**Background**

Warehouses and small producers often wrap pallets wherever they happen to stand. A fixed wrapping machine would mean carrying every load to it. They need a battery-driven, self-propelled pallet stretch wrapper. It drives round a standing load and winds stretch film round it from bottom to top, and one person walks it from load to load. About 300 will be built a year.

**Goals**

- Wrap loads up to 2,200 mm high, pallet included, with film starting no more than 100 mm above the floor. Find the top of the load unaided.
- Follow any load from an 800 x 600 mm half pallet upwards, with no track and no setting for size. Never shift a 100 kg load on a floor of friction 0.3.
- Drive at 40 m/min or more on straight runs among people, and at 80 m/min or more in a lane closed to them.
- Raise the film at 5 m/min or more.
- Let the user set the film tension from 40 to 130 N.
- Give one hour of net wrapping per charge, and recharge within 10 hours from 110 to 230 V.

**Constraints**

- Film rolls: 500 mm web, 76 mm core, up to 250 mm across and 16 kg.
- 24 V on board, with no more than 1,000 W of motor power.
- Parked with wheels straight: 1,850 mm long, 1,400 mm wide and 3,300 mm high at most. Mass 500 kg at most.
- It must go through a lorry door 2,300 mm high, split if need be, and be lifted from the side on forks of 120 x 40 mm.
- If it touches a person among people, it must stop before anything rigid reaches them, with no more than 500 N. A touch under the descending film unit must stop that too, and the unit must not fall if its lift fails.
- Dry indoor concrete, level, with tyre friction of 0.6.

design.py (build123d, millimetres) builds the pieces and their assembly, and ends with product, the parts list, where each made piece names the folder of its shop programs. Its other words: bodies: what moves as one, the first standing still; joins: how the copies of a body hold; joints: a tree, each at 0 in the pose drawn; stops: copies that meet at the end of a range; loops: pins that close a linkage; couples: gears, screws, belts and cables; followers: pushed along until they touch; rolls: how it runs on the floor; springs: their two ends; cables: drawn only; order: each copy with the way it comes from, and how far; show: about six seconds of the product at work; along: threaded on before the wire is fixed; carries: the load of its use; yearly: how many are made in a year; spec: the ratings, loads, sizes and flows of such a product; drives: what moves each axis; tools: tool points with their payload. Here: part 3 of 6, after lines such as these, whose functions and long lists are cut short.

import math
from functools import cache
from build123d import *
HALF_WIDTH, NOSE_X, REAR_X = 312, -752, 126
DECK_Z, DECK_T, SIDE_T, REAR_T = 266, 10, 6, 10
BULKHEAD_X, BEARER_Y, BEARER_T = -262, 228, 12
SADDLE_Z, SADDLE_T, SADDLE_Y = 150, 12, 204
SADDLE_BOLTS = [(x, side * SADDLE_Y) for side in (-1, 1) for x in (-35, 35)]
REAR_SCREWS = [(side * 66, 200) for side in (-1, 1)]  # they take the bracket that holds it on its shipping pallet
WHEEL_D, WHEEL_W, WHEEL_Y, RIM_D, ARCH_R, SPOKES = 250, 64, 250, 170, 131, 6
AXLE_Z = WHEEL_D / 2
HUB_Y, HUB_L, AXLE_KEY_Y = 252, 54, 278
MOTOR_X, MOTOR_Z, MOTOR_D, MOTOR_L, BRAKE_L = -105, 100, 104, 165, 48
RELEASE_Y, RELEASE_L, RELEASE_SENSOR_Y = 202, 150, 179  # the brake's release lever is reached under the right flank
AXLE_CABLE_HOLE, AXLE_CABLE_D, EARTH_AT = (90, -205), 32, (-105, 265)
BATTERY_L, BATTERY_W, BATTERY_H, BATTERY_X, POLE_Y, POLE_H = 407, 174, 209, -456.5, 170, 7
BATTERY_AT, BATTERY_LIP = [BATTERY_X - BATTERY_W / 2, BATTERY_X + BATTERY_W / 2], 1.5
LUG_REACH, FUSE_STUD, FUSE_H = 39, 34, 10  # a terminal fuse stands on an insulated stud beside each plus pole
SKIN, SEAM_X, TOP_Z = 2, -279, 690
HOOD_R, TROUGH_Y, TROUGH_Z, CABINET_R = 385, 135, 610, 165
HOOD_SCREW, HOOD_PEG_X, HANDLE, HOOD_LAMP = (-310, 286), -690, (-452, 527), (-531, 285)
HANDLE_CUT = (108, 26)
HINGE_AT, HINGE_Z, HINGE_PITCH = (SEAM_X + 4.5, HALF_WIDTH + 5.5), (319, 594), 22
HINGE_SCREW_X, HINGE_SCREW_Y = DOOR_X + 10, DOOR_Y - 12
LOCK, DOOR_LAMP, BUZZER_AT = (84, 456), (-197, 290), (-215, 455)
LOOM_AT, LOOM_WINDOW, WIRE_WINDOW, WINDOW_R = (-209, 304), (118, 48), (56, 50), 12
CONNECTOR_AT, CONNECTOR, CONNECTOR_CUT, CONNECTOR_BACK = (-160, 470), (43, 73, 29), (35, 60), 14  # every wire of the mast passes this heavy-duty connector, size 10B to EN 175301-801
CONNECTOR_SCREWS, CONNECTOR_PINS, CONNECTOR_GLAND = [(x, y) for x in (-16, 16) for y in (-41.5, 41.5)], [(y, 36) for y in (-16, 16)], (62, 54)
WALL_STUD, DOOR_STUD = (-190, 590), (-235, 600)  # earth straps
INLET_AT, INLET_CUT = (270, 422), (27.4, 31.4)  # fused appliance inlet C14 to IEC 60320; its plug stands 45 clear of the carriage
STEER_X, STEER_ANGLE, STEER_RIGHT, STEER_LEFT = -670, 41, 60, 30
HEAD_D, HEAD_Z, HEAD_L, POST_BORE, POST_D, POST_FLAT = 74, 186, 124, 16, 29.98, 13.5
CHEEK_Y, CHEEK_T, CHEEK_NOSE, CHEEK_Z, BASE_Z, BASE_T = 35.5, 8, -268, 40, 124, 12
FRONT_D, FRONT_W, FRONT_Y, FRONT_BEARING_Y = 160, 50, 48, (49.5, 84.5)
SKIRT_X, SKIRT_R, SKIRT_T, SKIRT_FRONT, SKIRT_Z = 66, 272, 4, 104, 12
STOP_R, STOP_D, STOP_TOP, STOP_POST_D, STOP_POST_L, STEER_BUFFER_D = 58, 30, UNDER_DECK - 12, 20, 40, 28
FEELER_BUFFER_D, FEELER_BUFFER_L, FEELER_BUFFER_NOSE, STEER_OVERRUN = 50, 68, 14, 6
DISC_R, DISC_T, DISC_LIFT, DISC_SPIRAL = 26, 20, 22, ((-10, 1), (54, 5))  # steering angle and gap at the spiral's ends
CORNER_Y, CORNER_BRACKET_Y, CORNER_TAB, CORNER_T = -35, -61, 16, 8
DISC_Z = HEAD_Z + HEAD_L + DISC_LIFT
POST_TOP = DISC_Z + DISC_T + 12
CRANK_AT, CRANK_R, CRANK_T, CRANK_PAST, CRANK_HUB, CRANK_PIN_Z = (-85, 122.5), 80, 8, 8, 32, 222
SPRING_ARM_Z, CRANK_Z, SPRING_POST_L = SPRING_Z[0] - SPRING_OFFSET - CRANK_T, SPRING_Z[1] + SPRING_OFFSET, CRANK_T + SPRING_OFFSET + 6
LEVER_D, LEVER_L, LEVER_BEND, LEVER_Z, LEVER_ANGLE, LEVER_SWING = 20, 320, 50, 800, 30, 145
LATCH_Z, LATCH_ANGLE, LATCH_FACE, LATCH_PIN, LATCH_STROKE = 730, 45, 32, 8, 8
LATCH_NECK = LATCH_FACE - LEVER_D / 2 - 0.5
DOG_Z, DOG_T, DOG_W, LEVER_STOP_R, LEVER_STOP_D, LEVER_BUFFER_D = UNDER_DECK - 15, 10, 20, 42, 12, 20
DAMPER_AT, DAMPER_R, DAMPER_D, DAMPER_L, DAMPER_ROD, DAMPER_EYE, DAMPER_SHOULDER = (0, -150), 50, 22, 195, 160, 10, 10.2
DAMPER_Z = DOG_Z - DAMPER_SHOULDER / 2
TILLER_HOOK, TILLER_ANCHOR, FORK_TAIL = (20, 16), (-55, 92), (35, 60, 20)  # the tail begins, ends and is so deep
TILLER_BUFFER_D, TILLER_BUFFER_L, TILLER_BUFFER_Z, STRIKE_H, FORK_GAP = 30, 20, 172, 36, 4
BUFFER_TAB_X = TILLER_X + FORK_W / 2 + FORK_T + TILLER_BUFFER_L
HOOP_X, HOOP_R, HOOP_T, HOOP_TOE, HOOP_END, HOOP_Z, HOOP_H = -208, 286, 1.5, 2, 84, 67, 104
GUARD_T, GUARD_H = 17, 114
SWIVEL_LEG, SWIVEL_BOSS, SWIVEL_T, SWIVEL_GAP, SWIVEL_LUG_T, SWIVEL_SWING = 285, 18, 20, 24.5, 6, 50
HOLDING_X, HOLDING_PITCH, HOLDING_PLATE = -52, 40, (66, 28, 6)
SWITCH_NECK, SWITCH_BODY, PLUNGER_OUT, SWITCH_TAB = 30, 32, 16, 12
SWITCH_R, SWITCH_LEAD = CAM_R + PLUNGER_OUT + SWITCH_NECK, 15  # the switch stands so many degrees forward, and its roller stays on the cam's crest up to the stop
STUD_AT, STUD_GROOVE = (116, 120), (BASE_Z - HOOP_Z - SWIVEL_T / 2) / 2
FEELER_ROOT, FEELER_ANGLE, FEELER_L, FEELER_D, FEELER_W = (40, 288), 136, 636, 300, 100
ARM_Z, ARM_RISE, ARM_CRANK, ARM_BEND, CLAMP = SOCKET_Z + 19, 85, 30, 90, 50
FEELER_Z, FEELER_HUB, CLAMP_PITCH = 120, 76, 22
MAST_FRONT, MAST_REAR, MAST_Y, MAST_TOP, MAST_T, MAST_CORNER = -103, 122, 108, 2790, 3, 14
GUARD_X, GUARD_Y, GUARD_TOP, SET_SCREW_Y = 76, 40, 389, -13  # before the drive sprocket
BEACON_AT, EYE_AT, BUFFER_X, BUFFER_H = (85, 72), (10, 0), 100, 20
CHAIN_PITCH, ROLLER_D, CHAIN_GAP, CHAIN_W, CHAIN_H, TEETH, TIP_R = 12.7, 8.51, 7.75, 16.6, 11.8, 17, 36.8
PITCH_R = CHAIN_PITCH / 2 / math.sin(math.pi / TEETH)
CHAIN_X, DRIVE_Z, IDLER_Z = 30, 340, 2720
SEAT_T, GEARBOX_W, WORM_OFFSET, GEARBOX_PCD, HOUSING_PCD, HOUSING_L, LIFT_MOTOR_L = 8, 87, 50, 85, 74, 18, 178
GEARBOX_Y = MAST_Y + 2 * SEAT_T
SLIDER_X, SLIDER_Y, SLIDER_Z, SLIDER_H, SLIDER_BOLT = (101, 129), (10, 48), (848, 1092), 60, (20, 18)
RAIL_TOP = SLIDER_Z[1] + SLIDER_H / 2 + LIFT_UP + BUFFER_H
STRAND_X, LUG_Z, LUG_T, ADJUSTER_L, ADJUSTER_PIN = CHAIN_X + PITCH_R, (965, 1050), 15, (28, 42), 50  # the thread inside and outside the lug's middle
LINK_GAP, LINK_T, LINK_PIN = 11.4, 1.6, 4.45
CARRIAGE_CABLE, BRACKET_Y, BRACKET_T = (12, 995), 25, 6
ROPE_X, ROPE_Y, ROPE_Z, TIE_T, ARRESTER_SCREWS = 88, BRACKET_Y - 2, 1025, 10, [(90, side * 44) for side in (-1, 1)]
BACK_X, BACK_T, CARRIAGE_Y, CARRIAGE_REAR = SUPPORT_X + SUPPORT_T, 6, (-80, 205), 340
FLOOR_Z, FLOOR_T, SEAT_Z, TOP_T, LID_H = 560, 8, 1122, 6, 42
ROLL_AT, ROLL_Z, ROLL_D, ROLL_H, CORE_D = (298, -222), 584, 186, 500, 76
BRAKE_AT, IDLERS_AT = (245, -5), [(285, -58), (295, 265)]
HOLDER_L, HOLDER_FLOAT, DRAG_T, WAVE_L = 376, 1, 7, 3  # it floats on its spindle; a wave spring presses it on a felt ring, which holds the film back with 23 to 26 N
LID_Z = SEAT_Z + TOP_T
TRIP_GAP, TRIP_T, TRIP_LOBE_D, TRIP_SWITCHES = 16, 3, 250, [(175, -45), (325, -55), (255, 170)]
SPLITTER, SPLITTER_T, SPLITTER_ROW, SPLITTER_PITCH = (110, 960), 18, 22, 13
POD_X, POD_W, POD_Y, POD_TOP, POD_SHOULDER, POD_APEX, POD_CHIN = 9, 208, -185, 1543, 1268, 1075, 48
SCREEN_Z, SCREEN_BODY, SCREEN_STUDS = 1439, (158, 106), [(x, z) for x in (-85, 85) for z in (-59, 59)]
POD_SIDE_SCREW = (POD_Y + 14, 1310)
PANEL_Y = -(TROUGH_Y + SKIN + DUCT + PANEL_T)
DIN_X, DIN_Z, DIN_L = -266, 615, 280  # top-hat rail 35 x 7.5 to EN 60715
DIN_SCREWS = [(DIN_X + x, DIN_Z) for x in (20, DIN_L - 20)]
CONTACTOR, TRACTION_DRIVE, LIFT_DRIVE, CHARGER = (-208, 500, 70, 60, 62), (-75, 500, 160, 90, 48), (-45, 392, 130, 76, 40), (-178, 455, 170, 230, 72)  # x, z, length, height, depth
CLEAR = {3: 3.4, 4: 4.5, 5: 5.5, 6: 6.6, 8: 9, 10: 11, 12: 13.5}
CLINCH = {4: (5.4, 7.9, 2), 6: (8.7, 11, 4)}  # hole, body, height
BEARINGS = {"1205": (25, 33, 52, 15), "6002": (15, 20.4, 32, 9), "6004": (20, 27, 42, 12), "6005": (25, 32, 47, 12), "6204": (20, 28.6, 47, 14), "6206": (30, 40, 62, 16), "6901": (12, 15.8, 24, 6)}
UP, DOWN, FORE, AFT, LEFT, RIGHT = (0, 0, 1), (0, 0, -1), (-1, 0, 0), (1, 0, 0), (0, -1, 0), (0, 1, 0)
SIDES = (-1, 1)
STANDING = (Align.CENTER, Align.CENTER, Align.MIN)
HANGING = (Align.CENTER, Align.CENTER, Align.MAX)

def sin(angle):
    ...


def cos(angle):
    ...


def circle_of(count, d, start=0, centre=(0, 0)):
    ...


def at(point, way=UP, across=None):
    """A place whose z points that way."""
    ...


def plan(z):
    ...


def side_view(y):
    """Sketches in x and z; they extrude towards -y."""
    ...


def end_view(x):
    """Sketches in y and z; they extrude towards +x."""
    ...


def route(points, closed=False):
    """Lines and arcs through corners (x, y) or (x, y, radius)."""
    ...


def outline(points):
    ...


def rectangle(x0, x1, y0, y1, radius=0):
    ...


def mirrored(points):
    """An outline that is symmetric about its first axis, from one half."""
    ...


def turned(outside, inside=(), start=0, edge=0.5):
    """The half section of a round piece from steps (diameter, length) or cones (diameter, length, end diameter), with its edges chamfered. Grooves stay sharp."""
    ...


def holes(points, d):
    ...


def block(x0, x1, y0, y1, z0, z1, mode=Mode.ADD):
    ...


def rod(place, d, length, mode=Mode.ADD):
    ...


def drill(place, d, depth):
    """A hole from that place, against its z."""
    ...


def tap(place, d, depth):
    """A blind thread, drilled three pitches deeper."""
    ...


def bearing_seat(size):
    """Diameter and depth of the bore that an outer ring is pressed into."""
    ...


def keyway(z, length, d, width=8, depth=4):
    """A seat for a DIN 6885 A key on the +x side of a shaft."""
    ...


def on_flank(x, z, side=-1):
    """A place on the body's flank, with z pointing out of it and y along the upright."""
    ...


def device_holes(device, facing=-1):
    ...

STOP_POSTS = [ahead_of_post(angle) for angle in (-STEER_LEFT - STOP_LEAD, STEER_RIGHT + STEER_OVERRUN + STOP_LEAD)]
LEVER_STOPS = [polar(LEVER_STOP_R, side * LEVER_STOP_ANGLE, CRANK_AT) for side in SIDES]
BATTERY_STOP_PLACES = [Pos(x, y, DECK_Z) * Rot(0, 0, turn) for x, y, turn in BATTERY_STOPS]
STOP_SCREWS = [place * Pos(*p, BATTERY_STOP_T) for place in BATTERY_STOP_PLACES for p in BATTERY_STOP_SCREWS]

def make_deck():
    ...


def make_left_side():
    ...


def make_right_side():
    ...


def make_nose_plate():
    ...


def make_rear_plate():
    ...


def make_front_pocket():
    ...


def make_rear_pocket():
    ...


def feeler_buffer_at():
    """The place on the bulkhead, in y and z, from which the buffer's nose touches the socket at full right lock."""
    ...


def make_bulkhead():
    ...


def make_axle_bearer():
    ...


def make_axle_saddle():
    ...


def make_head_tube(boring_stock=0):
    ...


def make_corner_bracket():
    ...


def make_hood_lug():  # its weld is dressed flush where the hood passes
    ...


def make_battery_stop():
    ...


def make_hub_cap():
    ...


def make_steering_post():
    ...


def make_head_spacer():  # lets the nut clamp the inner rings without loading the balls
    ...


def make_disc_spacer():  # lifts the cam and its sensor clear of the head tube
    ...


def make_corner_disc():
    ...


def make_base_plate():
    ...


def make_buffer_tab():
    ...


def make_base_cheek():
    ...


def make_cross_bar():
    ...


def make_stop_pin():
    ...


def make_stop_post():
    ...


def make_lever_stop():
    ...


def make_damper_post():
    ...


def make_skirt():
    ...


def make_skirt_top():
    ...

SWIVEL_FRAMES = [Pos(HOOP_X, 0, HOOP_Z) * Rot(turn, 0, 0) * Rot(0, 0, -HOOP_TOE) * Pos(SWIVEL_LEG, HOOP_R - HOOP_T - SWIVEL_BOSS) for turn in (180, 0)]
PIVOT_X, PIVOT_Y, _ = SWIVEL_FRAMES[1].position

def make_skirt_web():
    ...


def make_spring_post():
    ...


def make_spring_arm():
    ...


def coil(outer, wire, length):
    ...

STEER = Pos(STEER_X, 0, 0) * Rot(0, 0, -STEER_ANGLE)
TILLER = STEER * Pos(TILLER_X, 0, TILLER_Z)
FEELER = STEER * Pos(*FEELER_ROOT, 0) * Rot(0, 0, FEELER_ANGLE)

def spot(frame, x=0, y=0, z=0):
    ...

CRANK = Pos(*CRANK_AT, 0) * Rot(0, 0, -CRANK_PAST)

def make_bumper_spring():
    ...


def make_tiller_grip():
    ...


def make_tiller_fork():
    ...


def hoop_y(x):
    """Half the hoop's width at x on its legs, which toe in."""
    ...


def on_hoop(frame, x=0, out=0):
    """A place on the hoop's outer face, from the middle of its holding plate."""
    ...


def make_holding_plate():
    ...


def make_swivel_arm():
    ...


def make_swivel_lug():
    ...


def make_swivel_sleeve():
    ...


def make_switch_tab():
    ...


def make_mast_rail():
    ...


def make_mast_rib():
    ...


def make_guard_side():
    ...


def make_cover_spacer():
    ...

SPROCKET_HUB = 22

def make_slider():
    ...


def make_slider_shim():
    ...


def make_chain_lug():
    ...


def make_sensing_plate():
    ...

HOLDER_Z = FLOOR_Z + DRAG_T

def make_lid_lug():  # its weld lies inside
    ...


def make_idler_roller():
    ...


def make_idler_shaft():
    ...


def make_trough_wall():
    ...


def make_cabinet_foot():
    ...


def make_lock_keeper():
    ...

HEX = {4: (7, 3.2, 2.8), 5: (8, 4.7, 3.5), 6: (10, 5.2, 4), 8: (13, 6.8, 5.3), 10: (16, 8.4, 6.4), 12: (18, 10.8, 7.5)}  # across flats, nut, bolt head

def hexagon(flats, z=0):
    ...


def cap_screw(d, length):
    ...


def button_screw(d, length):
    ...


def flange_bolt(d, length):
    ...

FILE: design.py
def make_damper_screw():
    with BuildPart() as screw:
        revolve(turned([(6, 11), (8, DAMPER_SHOULDER), (13, 5.5)], start=-11, edge=0.2), Axis.Z)
        extrude(hexagon(4, DAMPER_SHOULDER + 5.5), amount=-3.3, mode=Mode.SUBTRACT)
    return screw.part


@cache
def set_screw(d, length):
    with BuildPart() as screw:
        Cylinder(d / 2, length, align=HANGING)
        extrude(hexagon(d / 2), amount=-d / 2, mode=Mode.SUBTRACT)
    return screw.part


@cache
def nut(d, flats=0, height=0):
    with BuildPart() as piece:
        extrude(hexagon(flats or HEX[d][0]), amount=height or HEX[d][1])
        Hole(d / 2)
    return piece.part


def nylon_nut(d):
    flats, height, _ = HEX[d]
    with BuildPart() as piece:
        add(nut(d))
        revolve(turned([(0.94 * flats, 0.3 * d, 0.8 * flats)], [(d, 0.3 * d)], start=height), Axis.Z)
    return piece.part


def make_post_nut():
    with BuildPart() as piece:
        revolve(turned([(38, 2, 45), (45, 5)], [(30, 7)]), Axis.Z)
        with PolarLocations(45 / 2, 4):
            Box(4, 5, 14, mode=Mode.SUBTRACT)
    return piece.part


@cache
def clinch_nut(d):
    hole, body, height = CLINCH[d]
    with BuildPart() as piece:
        revolve(turned([(hole, 0.9), (body, height)], [(d, height + 0.9)], start=-0.9, edge=0.1), Axis.Z)
    return piece.part


def make_spring_stud():
    with BuildPart() as stud:
        revolve(turned([(6, 7), (10, 4), (8, STUD_GROOVE - 5.2), (5, 2.4), (8, 2.5)], start=-7, edge=0.3), Axis.Z)
    return stud.part


def make_spring_plunger():
    with BuildPart() as plunger:
        Cylinder(4, 16, align=HANGING)
        drill(Location(), 4.5, 3.75)
    return plunger.part


def make_latch_body():
    with BuildPart() as body:
        Cylinder(6, LATCH_NECK, align=HANGING)
        extrude(hexagon(14), amount=6)
        Hole(LATCH_PIN / 2 + 0.05)
    return body.part


def make_latch_pin():
    with BuildPart() as pin:
        revolve(turned([(LATCH_PIN, LATCH_STROKE + LATCH_NECK + 6), (13, 10), (13, 3, 21), (21, 6)], start=-LATCH_STROKE - LATCH_NECK, edge=0.8), Axis.Z)
    return pin.part


def make_damper():
    with BuildPart() as tube:
        Cylinder(8, DAMPER_EYE)
        rod(at((6, 0, 0), AFT), 8, 12)
        rod(at((18, 0, 0), AFT), DAMPER_D, DAMPER_L - 18)
        drill(at((DAMPER_L, 0, 0), AFT), 8.1, DAMPER_ROD - 25)
        Hole(4.05)
    return tube.part


def make_damper_rod():
    with BuildPart() as piston:
        Cylinder(8, DAMPER_EYE)
        rod(at((-6, 0, 0), FORE), 8, DAMPER_ROD - 6)
        Hole(4.05)
    return piston.part


def make_tie_saddle():  # the pod's wires are tied to it
    with BuildPart() as saddle:
        block(-5, 5, -7.5, 7.5, 0, 7)
        block(-5, 5, -3.6, 3.6, 2, 7, Mode.SUBTRACT)  # holds the nut by its flats
        block(-2.5, 2.5, -7.5, 7.5, 4, 5.5, Mode.SUBTRACT)
        Hole(CLEAR[4] / 2)
    return saddle.part


def make_plunger_ball():  # pressed halfway in by the film's core
    with BuildPart() as ball, Locations((0, 0, -1.5)):
        Sphere(2.25)
    return ball.part


@cache
def ring(bore, outside, length):
    return coil(outside, (outside - bore) / 2, length)


def inner_ring(size):
    bore, shoulder, _, width = BEARINGS[size]
    return ring(bore, shoulder, width)


def outer_ring(size):
    _, shoulder, outside, width = BEARINGS[size]
    return ring(shoulder + 0.1, outside, width)


def raced_rings(size):
    """Both rings with the track of the balls between them, for a bearing whose outer ring floats."""
    _, shoulder, _, width = BEARINGS[size]
    with BuildPart() as outer:
        add(outer_ring(size))
        with Locations((0, 0, width / 2)):
            Torus(shoulder / 2 + 1.5, width / 4)
    with BuildPart() as inner:
        add(inner_ring(size))
        with Locations((0, 0, width / 2)):
            Torus(shoulder / 2 + 1.5, width / 4 + 0.05, mode=Mode.SUBTRACT)
    return outer.part, inner.part


@cache
def circlip(groove, t):
    with BuildPart() as clip:
        with BuildSketch():
            Circle(groove / 2 + 2.8)
            with Locations((groove / 2 + 2, 0)):
                RectangleRounded(5, 9, 2)
            Circle(groove / 2, mode=Mode.SUBTRACT)
            add(rectangle(0, groove, -0.8, 0.8), mode=Mode.SUBTRACT)
        extrude(amount=t)
    return clip.part


@cache
def parallel_key(length, d=25, width=8, depth=4, height=7):
    with BuildPart() as key:
        extrude(keyway(0, length, d, width, depth), amount=height)
    return key.part


def keyed_bore(z0, z1):
    """A 25 mm bore with its DIN 6885 keyway."""
    rod(Pos(0, 0, z0), 25, z1 - z0, Mode.SUBTRACT)
    block(0, 15.8, -4.02, 4.02, z0, z1, Mode.SUBTRACT)


@cache
def flanged_bush(bore, outside, length, flange, t):
    with BuildPart() as bush:
        revolve(turned([(outside, length), (flange, t)], [(bore, length + t)], start=-length, edge=0.3), Axis.Z)
    return bush.part


@cache
def rubber_buffer(d, height):
    with BuildPart() as buffer:
        revolve(turned([(8, 10), (d, height)], start=-10), Axis.Z)
    return buffer.part


def make_feeler_buffer():
    with BuildPart() as buffer:
        with BuildSketch(Plane.XZ):
            with BuildLine():
                nose = CenterArc((0, FEELER_BUFFER_L - FEELER_BUFFER_NOSE), FEELER_BUFFER_NOSE, 12, 78)
                Polyline(nose @ 1, (0, -20), (5, -20), (5, 0), (FEELER_BUFFER_D / 2, 0), (FEELER_BUFFER_D / 2, 4), nose @ 0)
            make_face()
        revolve(axis=Axis.Z)
    return buffer.part


@cache
def hex_spacer(d, length):
    """Tapped at its top, with a stud below."""
    with BuildPart() as spacer:
        extrude(hexagon({3: 5.5, 5: 8}[d]), amount=length)
        Cylinder(d / 2, 2 * d - 1, align=HANGING)
        drill(Pos(0, 0, length), d, 2.4 * d)
    return spacer.part


def make_lever_grip():
    with BuildPart() as grip:
        revolve(turned([(27, 103)], start=-100, edge=3), Axis.Z)
        drill(Location(), LEVER_D - 0.6, 100)
    return grip.part


def make_tension_knob():
    with BuildPart() as knob:
        with Locations((0, 0, 12)):
            Sphere(15)
        split(bisect_by=Plane.XY)
        drill(at((0, 0, 0), DOWN), 8, 16)
    return knob.part


def make_eye_bolt():
    with BuildPart() as eye:
        revolve(turned([(10, 17), (25, 8)], start=-17), Axis.Z)
        with Locations(at((0, 0, 23), RIGHT)):
            Torus(17.5, 5)
    return eye.part


@cache
def grommet(bore, hole, t):
    with BuildPart() as piece:
        revolve(turned([(hole + 2, 2), (hole, t), (hole + 3.5, 2)], [(bore, t + 4)], start=-t - 2), Axis.Z)
    return piece.part


@cache
def edge_trim(w, h):  # round a window in a cabinet's sheet
    with BuildPart() as trim:
        for z, grow, height in ((-SKIN - 1, 3, 1), (-SKIN, 0, SKIN), (0, 3, 1)):
            with BuildSketch(plan(z)):
                RectangleRounded(w + 2 * grow, h + 2 * grow, WINDOW_R + grow)
                RectangleRounded(w - 3, h - 3, WINDOW_R - 1.5, mode=Mode.SUBTRACT)
            extrude(amount=height)
    return trim.part


# ---------------------------------------------------------------- bought drives and wheels

def make_transaxle():
    with BuildPart() as case:
        with BuildSketch(side_view(0)):
            with Locations((0, AXLE_Z)):
                Circle(72)
            with Locations((MOTOR_X, MOTOR_Z)):
                Circle(MOTOR_D / 2 + 3)
            add(outline([(-27, AXLE_Z + 66), (MOTOR_X - 20, MOTOR_Z + 50), (MOTOR_X + 4, MOTOR_Z - 54), (5, AXLE_Z - 71)]))
        extrude(amount=70)
        rod(at((0, -BEARER_Y - BEARER_T, AXLE_Z), RIGHT), 44, 2 * (BEARER_Y + BEARER_T))
        for side in SIDES:
            block(-48, 48, side * (SADDLE_Y - 20), side * (SADDLE_Y + 20), SADDLE_Z - 12, SADDLE_Z)
            drill(at((0, side * WHEEL_Y, AXLE_Z), (0, side, 0)), 30.1, WHEEL_Y - 30)
        for point in SADDLE_BOLTS:
            drill(Pos(*point, SADDLE_Z), CLEAR[10], 12)
    return case.part


def make_traction_motor():
    with BuildPart() as motor:
        revolve(turned([(MOTOR_D + 4, 14), (MOTOR_D, MOTOR_L - 40), (MOTOR_D + 4, 26)], edge=1.5), Axis.Z)
        block(-20, 20, -MOTOR_D / 2 - 16, -40, 20, 70)
    return motor.part


def make_traction_brake():
    bail = at((-60, 0, RELEASE_Y - MOTOR_L), FORE)
    with BuildPart() as brake:
        revolve(turned([(92, BRAKE_L)], edge=2), Axis.Z)
        rod(bail * Pos(0, 0, -20), 14, 20)
        tap(bail, 8, 14)
        rod(at((-40, 0, RELEASE_SENSOR_Y - MOTOR_L), FORE), 12, 28)
    return brake.part


def make_release_lever():
    with BuildPart() as lever:
        revolve(turned([(8, 11), (10, RELEASE_L - 36), (18, 36)], start=-11, edge=1), Axis.Z)
    return lever.part


def make_half_shaft():
    end = HUB_Y + HUB_L - 1
    with BuildPart() as shaft:
        revolve(turned([(30, HUB_Y - 30), (25, end - HUB_Y)], start=30), Axis.Z)
        extrude(keyway(AXLE_KEY_Y, 40, 25), amount=5, mode=Mode.SUBTRACT)
        tap(Pos(0, 0, end), 8, 20)
    return shaft.part


def make_rear_hub():
    face = WHEEL_Y + WHEEL_W - 1
    with BuildPart() as hub:
        rod(Pos(0, 0, HUB_Y), RIM_D, face - HUB_Y)
        drill(Pos(0, 0, face), RIM_D - 22, 42)
        rod(Pos(0, 0, HUB_Y), 46, HUB_L)
        with BuildSketch(plan(HUB_Y)), PolarLocations(48, SPOKES, 15):
            Rectangle(56, 7)
        extrude(amount=HUB_L - 2)
        keyed_bore(HUB_Y, face)
    return hub.part


def tyre(bore, d, start, width, shoulder):
    with BuildPart() as piece:
        revolve(Plane.XZ * outline([(bore / 2, start), (d / 2, start, shoulder), (d / 2, start + width, shoulder), (bore / 2, start + width)]), Axis.Z)
    return piece.part


def make_rear_tyre():
    return tyre(RIM_D, WHEEL_D, WHEEL_Y, WHEEL_W, 12)


def make_front_tyre():
    return tyre(FRONT_D - 44, FRONT_D, FRONT_Y, FRONT_W, 8)


def make_front_hub():
    seat, width = bearing_seat("6004")
    inner, outer, rim = FRONT_BEARING_Y[0] + width, FRONT_BEARING_Y[1], FRONT_D - 44
    with BuildPart() as hub:
        revolve(turned([(rim, FRONT_W)], [(seat, inner - FRONT_Y), (round(seat) - 6, outer - inner), (seat, FRONT_Y + FRONT_W - outer)], start=FRONT_Y), Axis.Z)
        with BuildSketch(plan(FRONT_Y), plan(FRONT_Y + FRONT_W - 18)):
            Circle(rim / 2 - 7)
            Circle(seat / 2 + 7, mode=Mode.SUBTRACT)
        extrude(amount=18, mode=Mode.SUBTRACT)
    return hub.part


def make_feeler_tyre():
    with BuildPart() as piece:
        add(tyre(130, FEELER_D, -FEELER_W / 2, FEELER_W, 34))
        with PolarLocations(FEELER_D / 2, 30), Locations((0, 0, 42), (0, 0, -42)):
            Box(44, 6, 36, mode=Mode.SUBTRACT)
    return piece.part


def make_feeler_rim():
    seat, width = bearing_seat("6004")
    with BuildPart() as rim:
        revolve(turned([(146, 3), (130, FEELER_W), (146, 3)], [(124, 51), (seat + 6, 4), (124, 51)], start=-FEELER_W / 2 - 3), Axis.Z)
        revolve(turned([(seat + 8, FEELER_HUB)], [(seat, width), (round(seat) - 5, FEELER_HUB - 2 * width), (seat, width)], start=-FEELER_HUB / 2), Axis.Z)
        rod(at((58, 0, 1), (-0.3, 0, 1)), 7, 36)  # valve
    return rim.part

def make_bumper_guard():
    half, end = GUARD_H / 2, HOOP_END + 2
    edge = Plane.XY.offset(HOOP_Z) * route(mirrored([(end, hoop_y(end)), (HOOP_X - HOOP_R, hoop_y(HOOP_X - HOOP_R), HOOP_R)]))
    ribs = [p for k in range(3) for p in ((5, -half + k * GUARD_H / 3 + 1), (GUARD_T, -half + k * GUARD_H / 3 + 5, 7), (GUARD_T, -half + (k + 1) * GUARD_H / 3 - 5, 7), (5, -half + (k + 1) * GUARD_H / 3 - 1))]
    with BuildPart() as guard:
        with BuildSketch(Plane((end, hoop_y(end), HOOP_Z), x_dir=(sin(HOOP_TOE), cos(HOOP_TOE), 0), z_dir=(cos(HOOP_TOE), -sin(HOOP_TOE), 0))):
            add(outline([(0, -half), *ribs, (0, half)]))
        sweep(path=edge)
        with Locations(*(on_hoop(frame) for frame in SWIVEL_FRAMES)):  # its back is cut away over the holding plates
            Box(HOLDING_PLATE[0] + 2, HOLDING_PLATE[1] + 1, 2 * HOLDING_PLATE[2] + 0.4, mode=Mode.SUBTRACT)
    return guard.part


def sprocket_teeth():
    with BuildSketch(plan(-3.6)) as teeth:
        Circle(TIP_R)
        with PolarLocations(PITCH_R, TEETH):
            Circle(ROLLER_D / 2 + 0.1, mode=Mode.SUBTRACT)
            Polygon((-2.2, -3.75), (4, -6.3), (4, 6.3), (-2.2, 3.75), align=None, mode=Mode.SUBTRACT)
    return teeth.sketch


def make_drive_sprocket():
    with BuildPart() as wheel:
        extrude(sprocket_teeth(), amount=7.2)
        rod(Pos(0, 0, -SPROCKET_HUB), 52, SPROCKET_HUB + 6)
        keyed_bore(-SPROCKET_HUB, 6)
        drill(at((26, 0, SET_SCREW_Y), AFT), 6, 14)
    return wheel.part


def make_idler_sprocket():
    seat, width = bearing_seat("6204")
    with BuildPart() as wheel:
        extrude(sprocket_teeth(), amount=7.2)
        rod(Pos(0, 0, -width / 2), 56, width)
        Hole(seat / 2)
    return wheel.part


def make_lift_chain():
    run = IDLER_Z - DRIVE_Z
    with BuildPart() as chain:
        for radius, width, mode in ((PITCH_R + CHAIN_H / 2, CHAIN_W, Mode.ADD), (TIP_R, CHAIN_GAP, Mode.SUBTRACT), (PITCH_R - CHAIN_H / 2, CHAIN_W, Mode.SUBTRACT)):
            with BuildSketch(Plane.XZ), Locations((0, run / 2)):
                SlotCenterToCenter(run, 2 * radius, rotation=90)
            extrude(amount=width / 2, both=True, mode=mode)
    return chain.part


def make_adjusting_screw():  # its tongue is as wide as an inner link of 08B-1 chain
    inside, outside = ADJUSTER_L
    with BuildPart() as screw:
        revolve(turned([(12, inside + outside)], start=-inside, edge=0.8), Axis.Z)
        with BuildSketch(side_view(LINK_GAP / 2 - 0.1)):
            add(outline([(-CHAIN_H / 2, outside - 1), (CHAIN_H / 2, outside - 1), (CHAIN_H / 2, ADJUSTER_PIN + 6, 5), (-CHAIN_H / 2, ADJUSTER_PIN + 6, 5)]))
            holes([(0, ADJUSTER_PIN)], LINK_PIN + 0.05)
        extrude(amount=LINK_GAP - 0.2)
    return screw.part


def make_adjusting_nut():
    with BuildPart() as piece:
        Cylinder(13, 2.5, align=STANDING)
        extrude(hexagon(HEX[12][0]), amount=12)
        Hole(6)
    return piece.part


def make_connecting_link():  # ISO 606, with its spring clip
    with BuildPart() as link:
        for y, height, t in ((-LINK_GAP / 2, 10.9, LINK_T), (LINK_GAP / 2 + LINK_T, 10.9, LINK_T), (LINK_GAP / 2 + LINK_T + 0.8, 8, 0.8)):
            with BuildSketch(side_view(y)), Locations((0, CHAIN_PITCH / 2)):
                SlotCenterToCenter(CHAIN_PITCH, height, rotation=90)
            extrude(amount=t)
        for z in (0, CHAIN_PITCH):
            rod(at((0, -CHAIN_W / 2, z), RIGHT), LINK_PIN, 17.5)
    return link.part


def make_fall_arrester():
    with BuildPart() as case:
        block(-12, 20, -54 - ROPE_Y, 54 - ROPE_Y, 0, 14)
        rod(at((-12, -33, 52), AFT), 88, 32)
        rod(at((20, -33, 52), AFT), 30, 4)
        for x, y in ARRESTER_SCREWS:
            tap(at((x - ROPE_X, y - ROPE_Y), DOWN), 6, 12)
    return case.part


def make_rope_eye():
    with BuildPart() as eye:
        with BuildSketch():
            Circle(10)
            add(rectangle(0, 22, -3.5, 3.5))
            Circle(4.2, mode=Mode.SUBTRACT)
        extrude(amount=4)
        rod(at((16, 0, 2), AFT), 8, 20)
    return eye.part


def make_lift_gearbox():
    with BuildPart() as case:  # size 50 worm box: 25 mm hollow shaft, M8 on an 85 mm circle
        with BuildSketch():
            RectangleRounded(120, 116, 20)
            with Locations((-WORM_OFFSET, 0)):
                RectangleRounded(66, 116, 8)
        extrude(amount=GEARBOX_W)
        rod(at((-WORM_OFFSET, -58, GEARBOX_W / 2), LEFT), 84, 14)
        with Locations(*((-WORM_OFFSET - 33, 0, z) for z in range(14, 80, 12))):
            Box(10, 90, 5, mode=Mode.SUBTRACT)
        Hole(20.05)
        rod(Pos(0, 0, GEARBOX_W / 2 - 12.05), 86, 24.1, Mode.SUBTRACT)
        for point in circle_of(4, GEARBOX_PCD, 45):
            tap(at(point, DOWN), 8, 18)
    return case.part


MOTOR_SOCKETS, ENCODER_SOCKET = [(80, 93), (54, 163)], (33, 11)  # keyed, for the plugs of motor, brake and encoder


def make_lift_motor():
    with BuildPart() as motor:
        revolve(turned([(100, 12), (96, 122), (100, 14), (84, LIFT_MOTOR_L - 148)], edge=1.5), Axis.Z)
        block(-18, 18, 40, 66, 70, 115)
        for (y, z), d in zip(MOTOR_SOCKETS, (22, 12)):
            rod(at((0, y, z), LEFT), d, 16)
    return motor.part


def make_lift_encoder():
    with BuildPart() as encoder:
        revolve(turned([(42, 22)], edge=1.5), Axis.Z)
        rod(at((0, *ENCODER_SOCKET), LEFT), 12, 16)
    return encoder.part


def make_gearbox_output():
    with BuildPart() as sleeve:
        Cylinder(20, GEARBOX_W, align=STANDING)
        rod(Pos(0, 0, GEARBOX_W / 2 - 12), 84, 24)  # worm wheel
        keyed_bore(0, GEARBOX_W)
    return sleeve.part


def make_film_roll():
    with BuildPart() as roll:
        revolve(Plane.XZ * rectangle(CORE_D / 2 + 5, ROLL_D / 2, 0, ROLL_H), Axis.Z)
        fillet(roll.edges().filter_by(GeomType.CIRCLE).group_by(SortBy.RADIUS)[-1], 8)
    return roll.part


# ---------------------------------------------------------------- bought fittings and electrics

def make_battery():
    with BuildPart() as battery:
        with BuildSketch():
            RectangleRounded(BATTERY_W - 2 * BATTERY_LIP, BATTERY_L, 8)
        extrude(amount=BATTERY_H - 28)
        with BuildSketch(plan(BATTERY_H)):
            RectangleRounded(BATTERY_W, BATTERY_L, 8)
        extrude(amount=-28)
        for side in SIDES:
            rod(Pos(0, side * POLE_Y, BATTERY_H), 22, POLE_H)
            drill(Pos(0, side * POLE_Y, BATTERY_H + POLE_H), 8, 15)
    return battery.part


def make_tie_rod():
    with BuildPart() as tie:
        Cylinder(4, 240, align=HANGING)
    return tie.part


def make_cable_lug():
    with BuildPart() as lug:
        with BuildSketch():
            SlotOverall(34, 16)
            holes([(-9, 0)], 8.4)
        extrude(amount=2)
        rod(at((12, 0, 5.5), AFT), 11, 18)
    return lug.part


def make_fuse_holder():
    with BuildPart() as holder:
        with BuildSketch(), Locations((FUSE_STUD / 2, 0)):
            SlotCenterToCenter(FUSE_STUD, 16)
        extrude(amount=2)
        Hole(4.2)
        block(FUSE_STUD - 11, FUSE_STUD + 11, -10, 10, 0.5 - POLE_H, 2)
        rod(Pos(FUSE_STUD, 0, 2), 8, FUSE_H + 11)
    return holder.part


def make_battery_fuse():
    with BuildPart() as fuse:
        Box(22, 20, FUSE_H, align=STANDING)
        Hole(4.2)
    return fuse.part


def pole_boot(stud, lift):
    """It grips the pole, stands on the battery's lid, and covers the lug, which lies so far out and up, and the first of its cable."""
    end, roof = stud + LUG_REACH, POLE_H + lift + 13
    with BuildPart() as boot:
        with BuildSketch():
            add(outline(mirrored([(-13, 13, 12), (end + 10, 13, 4)])))
        extrude(amount=roof + 2)
        fillet(boot.edges().group_by(Axis.Z)[-1], 1.5)
        drill(at((0, 0, 0), DOWN), 21.96, roof)
        block(0, end + 1, -8.5, 8.5, 0, roof, Mode.SUBTRACT)
        block(end, end + 10, -4.1, 4.1, 0, roof - 3, Mode.SUBTRACT)
        if stud:
            block(stud - 12, stud + 12, -10.5, 10.5, 0, roof, Mode.SUBTRACT)
    return boot.part


def make_pole_cap():
    return pole_boot(0, 0)


def make_fuse_cap():
    return pole_boot(FUSE_STUD, FUSE_H + 2)


def make_mast_socket():
    width, length, height = CONNECTOR
    with BuildPart() as housing:
        with BuildSketch():
            RectangleRounded(width, length + 20, 4)
            holes(CONNECTOR_SCREWS, CLEAR[4])
        extrude(amount=4)
        with BuildSketch():
            RectangleRounded(width, length, 6)
        extrude(amount=height)
        with BuildSketch():
            RectangleRounded(*CONNECTOR_CUT, 3)
        extrude(amount=CONNECTOR_BACK, mode=Mode.SUBTRACT)
        for y, z in CONNECTOR_PINS:
            for side in SIDES:
                block(side * width / 2, side * (width / 2 + 2), y - 6, y + 6, 10, 20)
                block(side * (width / 2 + 1), side * (width / 2 + 2), y - 6, y + 6, 20, z + 6)
            rod(at((-width, y, z), AFT), 4.2, 2 * width, Mode.SUBTRACT)
    return housing.part


def make_mast_plug():
    width, length, height = CONNECTOR
    with BuildPart() as hood:
        with BuildSketch(plan(height)):
            RectangleRounded(width, length, 6)
        extrude(amount=52)
        fillet(hood.edges().group_by(Axis.Z)[-1], 5)
        rod(at((0, *CONNECTOR_GLAND), LEFT), 34, CONNECTOR_GLAND[0])
        for y, z in CONNECTOR_PINS:
            rod(at((-width / 2 - 1.6, y, z), AFT), 4, width + 3.2)
    return hood.part


def make_earth_tag():
    with BuildPart() as tag:
        with BuildSketch():
            Circle(6)
            add(rectangle(0, 18, -2.5, 2.5))
            Circle(3.2, mode=Mode.SUBTRACT)
        extrude(amount=1)
        rod(at((10, 0, 2.5), AFT), 4.5, 8)
    return tag.part


def make_mains_inlet():
    w, h = INLET_CUT
    with BuildPart() as inlet:
        with BuildSketch():
            RectangleRounded(w + 3, h + 3, 2)
        extrude(amount=2.5)
        with BuildSketch():
            RectangleRounded(w - 0.2, h - 0.2, 1)
        extrude(amount=-30)
        block(-5, 5, -h / 2 - 0.6, h / 2 + 0.6, -SKIN - 2.1, -SKIN - 0.1)  # barbs
        with BuildSketch(plan(2.5)):
            add(outline([(-12.25, -3, 2), (12.25, -3, 2), (12.25, 8), (7, 13.5), (-7, 13.5), (-12.25, 8)]))
        extrude(amount=-17, mode=Mode.SUBTRACT)
        for x, y in ((-7, 3.5), (7, 3.5), (0, 7.5)):
            block(x - 1, x + 1, y - 2, y + 2, -14.5, -2)
        block(-12, 12, -14, -6, 2.5, 3.3)  # fuse drawer
    return inlet.part


def make_hood_handle():
    w, h = HANDLE_CUT
    with BuildPart() as pull:
        with BuildSketch():
            RectangleRounded(w + 12, h + 10, 6)
        extrude(amount=2.5)
        block(-w / 2 + 0.4, w / 2 - 0.4, -h / 2 + 0.1, h / 2 - 0.1, -22, 0)
        block(-8, 8, -h / 2 - 0.6, h / 2 + 0.6, -SKIN - 2.1, -SKIN - 0.1)  # barbs
        block(-w / 2 + 2, w / 2 - 2, -h / 2 + 1.6, h / 2 - 1.6, -20.5, 2.5, Mode.SUBTRACT)
    return pull.part


def make_hinge_leaf():
    (x, y), front = HINGE_AT, SEAM_X + SKIN
    with BuildPart() as leaf:
        block(front, front + 5, HINGE_SCREW_Y - 8, y, -19, 19)
        rod(Pos(x, y, -19), 10, 38)
        block(x - 6, x + 6, y - 6, y + 6, -7, 7, Mode.SUBTRACT)
        rod(Pos(x, y, -19), 4, 38)
        for up in SIDES:
            drill(at((front, HINGE_SCREW_Y, up * HINGE_PITCH / 2), FORE), 4, 5)
    return leaf.part


def make_hinge_wing():
    x, y = HINGE_AT
    with BuildPart() as wing:
        block(x + 6, HINGE_SCREW_X + 7, HALF_WIDTH, y + 0.5, -19, 19)
        block(x, x + 6, y - 4, y + 0.5, -6.9, 6.9)
        rod(Pos(x, y, -6.9), 10, 13.8)
        rod(Pos(x, y, -7), 4.1, 14, Mode.SUBTRACT)
        for up in SIDES:
            drill(at((HINGE_SCREW_X, HALF_WIDTH, up * HINGE_PITCH / 2), LEFT), 4, 5.2)
    return wing.part


LOCK_DEPTH, CAM_T = 18.5, 3


def make_door_lock():
    with BuildPart() as body:
        with BuildSketch():
            RectangleRounded(36, 40, 5)
        extrude(amount=3)
        chamfer(body.edges().group_by(Axis.Z)[-1], 1)
        rod(at((0, 0, 0), DOWN), 22, LOCK_DEPTH - 0.5)
        drill(Pos(0, 0, 3), 12.1, LOCK_DEPTH + 3)
    return body.part


def make_lock_knob():
    with BuildPart() as knob:
        revolve(turned([(12, LOCK_DEPTH + 3), (17, 4)], start=-LOCK_DEPTH), Axis.Z)
        block(-2.5, 2.5, -12, 12, 7, 17)
        block(-4, 4, -4, 4, 0.2 - LOCK_DEPTH - CAM_T, -LOCK_DEPTH)
        drill(at((0, 0, -LOCK_DEPTH - CAM_T), DOWN), 5, 11)
    return knob.part


def make_lock_cam():
    with BuildPart() as cam:
        with BuildSketch():
            add(outline(mirrored([(-10, 9, 8), (35, 9, 5)])))
            Rectangle(8.05, 8.05, mode=Mode.SUBTRACT)
        extrude(amount=-CAM_T)
    return cam.part


@cache
def panel_unit(depth, *head):
    """A device for a 22 mm hole: its contacts, its M22 x 1.5 neck and the steps of its head."""
    with BuildPart() as unit:
        revolve(turned([(20, depth - 14), (22, 14), *head], start=-depth, edge=1), Axis.Z)
    return unit.part


def make_power_switch():
    with BuildPart() as switch:
        add(panel_unit(42, (30, 9)))
        block(-3.5, 3.5, -14, 14, 9, 24)
    return switch.part


def make_blue_lamp():
    with BuildPart() as lamp:
        add(panel_unit(26, (40, 2), (40, 1, 34)))
        revolve(Plane.XZ * outline([(0, 3), (12, 3), (12, 9, 5.5), (0, 9)]), Axis.Z)  # lens
    return lamp.part


def make_key_switch():
    with BuildPart() as switch:
        add(panel_unit(42, (28, 8), (18, 5)))
        rod(at((-1, 0, 23), AFT), 22, 2)
    return switch.part


def make_twin_button():
    with BuildPart() as button:
        add(panel_unit(42, (24, 2)))
        with BuildSketch():
            SlotOverall(54, 30, rotation=90)
        extrude(amount=9)
    return button.part


def make_button_key():
    with BuildPart() as key:
        with BuildSketch():
            add(outline([(-11, 3), (11, 3), (11, 23, 10), (-11, 23, 10)]))
        extrude(amount=3)
    return key.part


def make_touch_panel():
    with BuildPart() as panel:
        with BuildSketch():
            RectangleRounded(186, 134, 6)
        extrude(amount=5)
        with BuildSketch():
            RectangleRounded(*SCREEN_BODY, 2)
        extrude(amount=-34)
        block(-75, 75, -40, 46, 4, 5, Mode.SUBTRACT)
        for stud in SCREEN_STUDS:
            rod(at(stud, DOWN), 4, 9)
    return panel.part


def make_screen():
    with BuildPart() as glass:
        block(-75, 75, -40, 46, 4, 4.8)
    return glass.part


@cache
def barrel_sensor(d, length):
    """Its face lies at z = 0."""
    with BuildPart() as sensor:
        revolve(turned([(d, length - 8), (d - 3, 8)]), Axis.Z)
    return sensor.part


def make_splitter():
    with BuildPart() as box:
        with BuildSketch():
            RectangleRounded(42, 64, 4)
            Circle(CLEAR[4] / 2, mode=Mode.SUBTRACT)
        extrude(amount=SPLITTER_T)
    return box.part


def make_tiller_button():
    with BuildPart() as button:
        revolve(turned([(12, 20), (17, 3), (11, 3)], start=-20), Axis.Z)
    return button.part


def make_limit_switch():
    with BuildPart() as switch:
        rod(Pos(0, 0, 0), 12, SWITCH_NECK)
        block(-11, 11, -15, 15, -SWITCH_BODY, 0)
        drill(Pos(0, 0, SWITCH_NECK), 8.1, SWITCH_NECK + PLUNGER_OUT + 2)
    return switch.part


def make_switch_plunger():
    centre = SWITCH_NECK + PLUNGER_OUT - 5
    with BuildPart() as plunger:
        rod(Pos(0, 0, 0), 8, centre)
        rod(at((0, -2.5, centre), RIGHT), 10, 5)  # roller
    return plunger.part


def make_trip_plunger():
    with BuildPart() as plunger:
        revolve(turned([(8, SWITCH_NECK + PLUNGER_OUT)], edge=1.5), Axis.Z)
    return plunger.part


@cache
def rail_module(width, height, depth):
    with BuildPart() as module:
        with BuildSketch(end_view(-width / 2 + 0.05)):
            half = [(7.5, 17.6), (6.4, 17.6), (6.4, 16.9), (5.2, 17.6), (3, 17.6), (3, height / 2), (depth - 14, height / 2), (depth - 14, 22.5), (depth, 22.5)]
            add(outline([(y, z) for z, y in mirrored(half)]))
        extrude(amount=width - 0.1)
    return module.part


def make_din_rail():
    with BuildPart() as rail:
        with BuildSketch(end_view(0)):
            add(outline([(y, z) for z, y in mirrored([(0, 13.5), (6.5, 13.5), (6.5, 17.5), (7.5, 17.5), (7.5, 12.5), (1, 12.5)])]))
        extrude(amount=DIN_L)
        for x, _ in DIN_SCREWS:
            drill(Pos(x - DIN_X, 0, 1), CLEAR[4], 1)
    return rail.part


def flanged_device(device):
    x, z, length, height, depth = device
    with BuildPart() as unit:
        block(-length / 2, length / 2, -height / 2, height / 2, 0, 3)
        with BuildSketch():
            RectangleRounded(length - 26, height, 3)
        extrude(amount=depth)
        with Locations((0, height / 4, depth)), GridLocations(10, 0, int(length / 10) - 4, 1):  # vents
            Box(4, height / 3, 6, mode=Mode.SUBTRACT)
        for u, v in device_holes(device):
            drill(Pos(u - x, v - z, 3), CLEAR[4], 3)
    return unit.part


# ---------------------------------------------------------------- places

def sideways(side):
    return 0, side, 0


def on_panel(x, z, out=0):
    return at((x, PANEL_Y - out, z), LEFT)


def on_pod(x, z, out=0):
    return at((x, POD_Y - out, z), LEFT)


def behind(depth):
    """From the face of a panel to its back, turned round."""
    return at((0, 0, -depth), DOWN)


HERE = Location()
AXLES = [at((0, 0, AXLE_Z), sideways(side)) for side in SIDES]
FRONT_AXLES = [STEER * at((0, 0, FRONT_D / 2), sideways(side)) for side in SIDES]
TILLER_PIVOTS = [TILLER * at((0, 0, 0), sideways(side)) for side in SIDES]
HEAD_BEARINGS = [Pos(STEER_X, 0, z) for z in (HEAD_Z, HEAD_Z + HEAD_L - BEARINGS["6206"][3])]
PIVOTS = [STEER * Pos(0, 0, HOOP_Z) * Rot(turn, 0, 0) * Pos(PIVOT_X, PIVOT_Y) for turn in (180, 0)]
PIVOT_BOLTS, PIVOT_GRIP = [STEER * Pos(PIVOT_X, side * PIVOT_Y, HOOP_Z) for side in SIDES], SWIVEL_GAP / 2 + SWIVEL_LUG_T
SWITCH_PLACES = [pivot * Rot(0, 0, -SWITCH_LEAD) * at((0, -SWITCH_R, 0), RIGHT) for pivot in PIVOTS]
AXLE_SLEEVE = STEER * at((0, 0, FRONT_D / 2), RIGHT, DOWN)
FEELER_AXLE = FEELER * Pos(FEELER_L, 0, FEELER_Z)
FEELER_BEARINGS = [FEELER_AXLE * Pos(0, 0, z) for z in (-FEELER_HUB / 2, FEELER_HUB / 2 - BEARINGS["6004"][3])]
CLAMP_PLACE = FEELER * Pos(FEELER_L, 0, ARM_Z + ARM_RISE)
LEVER = Pos(*CRANK_AT, 0) * Rot(0, 0, LEVER_ANGLE)
CRANK_POST = CRANK * at((CRANK_R, 0, CRANK_Z + CRANK_T), DOWN)
DOG = Pos(*CRANK_AT, DOG_Z) * Rot(0, 0, -LEVER_SWING / 2)
DAMPER_EYES = [Vector(*DAMPER_AT, DAMPER_Z), spot(DOG, DAMPER_R, 0, DAMPER_Z - DOG_Z)]
DAMPER_ENDS = [at(eye, UP, DAMPER_EYES[1] - DAMPER_EYES[0]) for eye in DAMPER_EYES]
RELEASE = at((MOTOR_X - 60, RELEASE_Y, MOTOR_Z), FORE)
LIFT_MOTOR = Pos(CHAIN_X - WORM_OFFSET, GEARBOX_Y + GEARBOX_W / 2, DRIVE_Z + 72)
DRIVE, IDLER = (at((CHAIN_X, 0, z), RIGHT) for z in (DRIVE_Z, IDLER_Z))
SLIDERS = [Pos(0, 0, z) * Rot(turn, 0, 0) for z in SLIDER_Z for turn in (0, 180)]
ADJUSTERS = [at((0, 0, z), way) for z, way in zip(LUG_Z, (DOWN, UP))]
ARRESTER, ROPE_EYE = Pos(ROPE_X, ROPE_Y, RAIL_TOP + TIE_T), at((ROPE_X, BRACKET_Y, ROPE_Z), LEFT, UP)
TRIP_PLACES = [at((*p, FLOOR_Z - FLOOR_T + SWITCH_NECK), DOWN) for p in TRIP_SWITCHES]
BLOCKS = [Pos(*BRAKE_AT, FLOOR_Z), at((*BRAKE_AT, SEAT_Z), DOWN)]
IDLER_BEARINGS = [Pos(*p, z) for p in IDLERS_AT for z in (FLOOR_Z + 6, SEAT_Z - 12)]
ROLL_BEARINGS = [Pos(*ROLL_AT, z) for z in (HOLDER_Z, HOLDER_Z + HOLDER_L - BEARINGS["6005"][3])]
ROLL_TOP = Pos(*ROLL_AT, HOLDER_Z + HOLDER_L)
PLUNGERS = [ROLL_TOP * at((side * (CORE_D / 2 - 0.75), 0, -28), (side, 0, 0)) for side in SIDES]
SPLITTER_PLACE = at((BACK_X + BACK_T, *SPLITTER), AFT)
BRACKET = Pos(*IDLERS_AT[1], LID_Z)
HINGES = [Pos(0, 0, z) * Rot(turn, 0, 0) for turn in (180, 0) for z in HINGE_Z]
LOCKS = [at((LOCK[0], side * HALF_WIDTH, LOCK[1]), sideways(side)) for side in SIDES]
LAMPS = [on_flank(*HOOD_LAMP), at((DOOR_LAMP[0], -HALF_WIDTH, DOOR_LAMP[1]), LEFT)]
PORTS = [at((REAR_X, *p), AFT) for p in (BUZZER_AT, INLET_AT)]
BEACON = Pos(*BEACON_AT, MAST_TOP)
POLE_Z = DECK_Z + BATTERY_H + POLE_H
MINUS_POLES, PLUS_POLES = ([Pos(x, side * POLE_Y, POLE_Z) * Rot(0, 0, -90 * side) for x, side in zip(BATTERY_AT, sides)] for sides in (SIDES, SIDES[::-1]))  # their lugs point away from the tie nuts
FUSES = [pole * Pos(FUSE_STUD, 0, 2) for pole in PLUS_POLES]
PLUS_LUGS = [fuse * Pos(0, 0, FUSE_H) for fuse in FUSES]
CONNECTOR_PLACE = at((CONNECTOR_AT[0], -TROUGH_Y, CONNECTOR_AT[1]), RIGHT)
POD_SIDES = [at((POD_X + side * POD_W / 2, *POD_SIDE_SCREW), (side, 0, 0)) for side in SIDES]
CORNER = at((STEER_X, CORNER_Y, DISC_Z + DISC_T / 2), LEFT)
EARTH_STUDS = [at((WALL_STUD[0], TROUGH_Y, WALL_STUD[1]), RIGHT), at((DOOR_STUD[0], HALF_WIDTH, DOOR_STUD[1]), LEFT, DOWN)]
EARTH_TAGS = [Pos(*EARTH_AT, DECK_Z) * Rot(0, 0, 180), *(stud * Pos(0, 0, SKIN) for stud in EARTH_STUDS)]
CHARGER_PLACE = at((CHARGER[0], TROUGH_Y + SKIN, CHARGER[1]), RIGHT, FORE)

if __name__ == "__main__":
    bearer, saddle, lug, battery_stop, lever_stop, hub_cap = make_axle_bearer(), make_axle_saddle(), make_hood_lug(), make_battery_stop(), make_lever_stop(), make_hub_cap()
    half_shaft, rear_hub, rear_tyre, front_hub, front_tyre = make_half_shaft(), make_rear_hub(), make_rear_tyre(), make_front_hub(), make_front_tyre()
    cheek, spring_post, fork, grip = make_base_cheek(), make_spring_post(), make_tiller_fork(), make_tiller_grip()
    swivel_arm, swivel_lug, swivel_sleeve, switch_tab, holding_plate = make_swivel_arm(), make_swivel_lug(), make_swivel_sleeve(), make_switch_tab(), make_holding_plate()
    spring_stud, bumper_spring, limit_switch, switch_plunger = make_spring_stud(), make_bumper_spring(), make_limit_switch(), make_switch_plunger()
    rail, rib, guard_side, cover_spacer, slider, shim, flag = make_mast_rail(), make_mast_rib(), make_guard_side(), make_cover_spacer(), make_slider(), make_slider_shim(), make_sensing_plate()
    chain_lug, adjusting_screw, adjusting_nut, link = make_chain_lug(), make_adjusting_screw(), make_adjusting_nut(), make_connecting_link()
    idler_roller, idler_shaft, fine_nut, trip_nut, blue_lamp = make_idler_roller(), make_idler_shaft(), nut(12, 18, 6), nylon_nut(6), make_blue_lamp()
    trough_wall, handle, foot, keeper, leaf, wing = make_trough_wall(), make_hood_handle(), make_cabinet_foot(), make_lock_keeper(), make_hinge_leaf(), make_hinge_wing()
    lock, lock_knob, lock_cam, battery, cable_lug, button_key = make_door_lock(), make_lock_knob(), make_lock_cam(), make_battery(), make_cable_lug(), make_button_key()
    tiller_button, panel_nut, lock_nut, stop_post, plunger, pole_cap, earth_tag = make_tiller_button(), nut(22, 27, 5), nylon_nut(8), make_stop_post(), make_spring_plunger(), make_pole_cap(), make_earth_tag()
    tie_rod, plunger_ball, damper_screw, trip_plunger, lid_lug, tie_saddle = make_tie_rod(), make_plunger_ball(), make_damper_screw(), make_trip_plunger(), make_lid_lug(), make_tie_saddle()
    fuse_holder, battery_fuse, fuse_cap, (roller_outer, roller_inner) = make_fuse_holder(), make_battery_fuse(), make_fuse_cap(), raced_rings("6002")
    assembly = Compound(children=[
        HERE * make_deck(),  # Deck-1
        HERE * make_left_side(),  # Left side-1
        HERE * make_right_side(),  # Right side-1
        HERE * make_nose_plate(),  # Nose plate-1
        HERE * make_rear_plate(),  # Rear plate-1
        *[at((REAR_X, y, z), AFT) * button_screw(10, 16) for y, z in REAR_SCREWS],  # Rear screw
        HERE * make_front_pocket(),  # Front pocket-1
        HERE * make_rear_pocket(),  # Rear pocket-1
        HERE * make_bulkhead(),  # Bulkhead-1
        at((BULKHEAD_X, *feeler_buffer_at()), FORE) * make_feeler_buffer(),  # Feeler buffer-1
        *[Pos(0, side * (BEARER_Y + BEARER_T / 2), 0) * bearer for side in SIDES],  # Axle bearer
        *[Pos(0, side * SADDLE_Y, SADDLE_Z) * saddle for side in SIDES],  # Axle saddle
        Pos(STEER_X, 0, HEAD_Z) * make_head_tube(),  # Head tube-1
        Pos(STEER_X, 0, 0) * make_corner_bracket(),  # Corner bracket-1
        *[on_flank(x, HOOD_SCREW[1], side) * Pos(0, 0, -SKIN - 0.12) * Rot(0, 0, 90 + 90 * side) * lug for x in (HOOD_SCREW[0], HOOD_PEG_X) for side in SIDES],  # Hood lug
        *[place * battery_stop for place in BATTERY_STOP_PLACES],  # Battery stop
        *[place * flange_bolt(6, 12) for place in STOP_SCREWS],  # Stop screw
        *[Pos(*p, DOG_Z) * lever_stop for p in LEVER_STOPS],  # Lever stop
        *[Pos(*p, DOG_Z) * ring(LEVER_STOP_D + 0.1, LEVER_BUFFER_D, 12) for p in LEVER_STOPS],  # Lever buffer
        at((*DAMPER_AT, DECK_Z), DOWN) * make_damper_post(),  # Damper post-1
        *[Pos(*p, DECK_Z - STOP_POST_L) * stop_post for p in STOP_POSTS],  # Stop post
        Pos(*AXLE_CABLE_HOLE, DECK_Z) * grommet(26, AXLE_CABLE_D, DECK_T),  # Deck grommet-1

        HERE * make_transaxle(),  # Transaxle-1
        at((MOTOR_X, 0, MOTOR_Z), RIGHT) * make_traction_motor(),  # Traction motor-1
        at((MOTOR_X, MOTOR_L, MOTOR_Z), RIGHT) * make_traction_brake(),  # Traction brake-1

        RELEASE * make_release_lever(),  # Release lever-1
        *[at((*p, SADDLE_Z - 12), DOWN) * cap_screw(10, 25) for p in SADDLE_BOLTS],  # Saddle screw
        *[axle * half_shaft for axle in AXLES],  # Half shaft
        *[axle * Pos(0, 0, AXLE_KEY_Y) * parallel_key(40) for axle in AXLES],  # Wheel key
        *[axle * rear_hub for axle in AXLES],  # Rear hub
        *[axle * rear_tyre for axle in AXLES],  # Rear tyre
        *[axle * Pos(0, 0, HUB_Y + HUB_L) * hub_cap for axle in AXLES],  # Hub cap
        *[axle * Pos(0, 0, HUB_Y + HUB_L + 4) * button_screw(8, 20) for axle in AXLES],  # Wheel screw

        *[place * outer_ring("6206") for place in HEAD_BEARINGS],  # Head bearing outer
        *[place * inner_ring("6206") for place in HEAD_BEARINGS],  # Head bearing inner
        STEER * Pos(0, 0, BASE_Z) * make_steering_post(),  # Steering post-1
        HEAD_BEARINGS[0] * Pos(0, 0, BEARINGS["6206"][3]) * make_head_spacer(),  # Head spacer-1
        STEER * Pos(0, 0, HEAD_Z + HEAD_L) * make_disc_spacer(),  # Disc spacer-1
        STEER * Pos(0, 0, DISC_Z) * make_corner_disc(),  # Corner disc-1
        STEER * Pos(0, 0, DISC_Z + DISC_T) * make_post_nut(),  # Post nut-1
        *[STEER * at((0, 0, z), way) * flanged_bush(13, POST_BORE + 0.2, 8, 20, 2) for z, way in ((BASE_Z, DOWN), (POST_TOP, UP))],  # Post grommet
        STEER * make_base_plate(),  # Base plate-1
        STEER * make_buffer_tab(),  # Buffer tab-1
        STEER * at((BUFFER_TAB_X, 0, TILLER_BUFFER_Z), FORE) * rubber_buffer(TILLER_BUFFER_D, TILLER_BUFFER_L),  # Tiller buffer-1
        *[STEER * Pos(0, side * (CHEEK_Y + CHEEK_T / 2), 0) * cheek for side in SIDES],  # Base cheek
        STEER * at((TILLER_ANCHOR[0], -CHEEK_Y, TILLER_ANCHOR[1]), RIGHT) * make_cross_bar(),  # Cross bar-1
        STEER * Pos(-STOP_R, 0, BASE_Z) * make_stop_pin(),  # Stop pin-1
        STEER * Pos(SKIRT_X, 0, 0) * make_skirt(),  # Skirt-1
        STEER * make_skirt_top(),  # Skirt top-1
        STEER * make_skirt_web(),  # Skirt web-1
        STEER * Pos(0, 0, SPRING_ARM_Z) * Rot(0, 0, 90) * make_spring_arm(),  # Spring arm-1
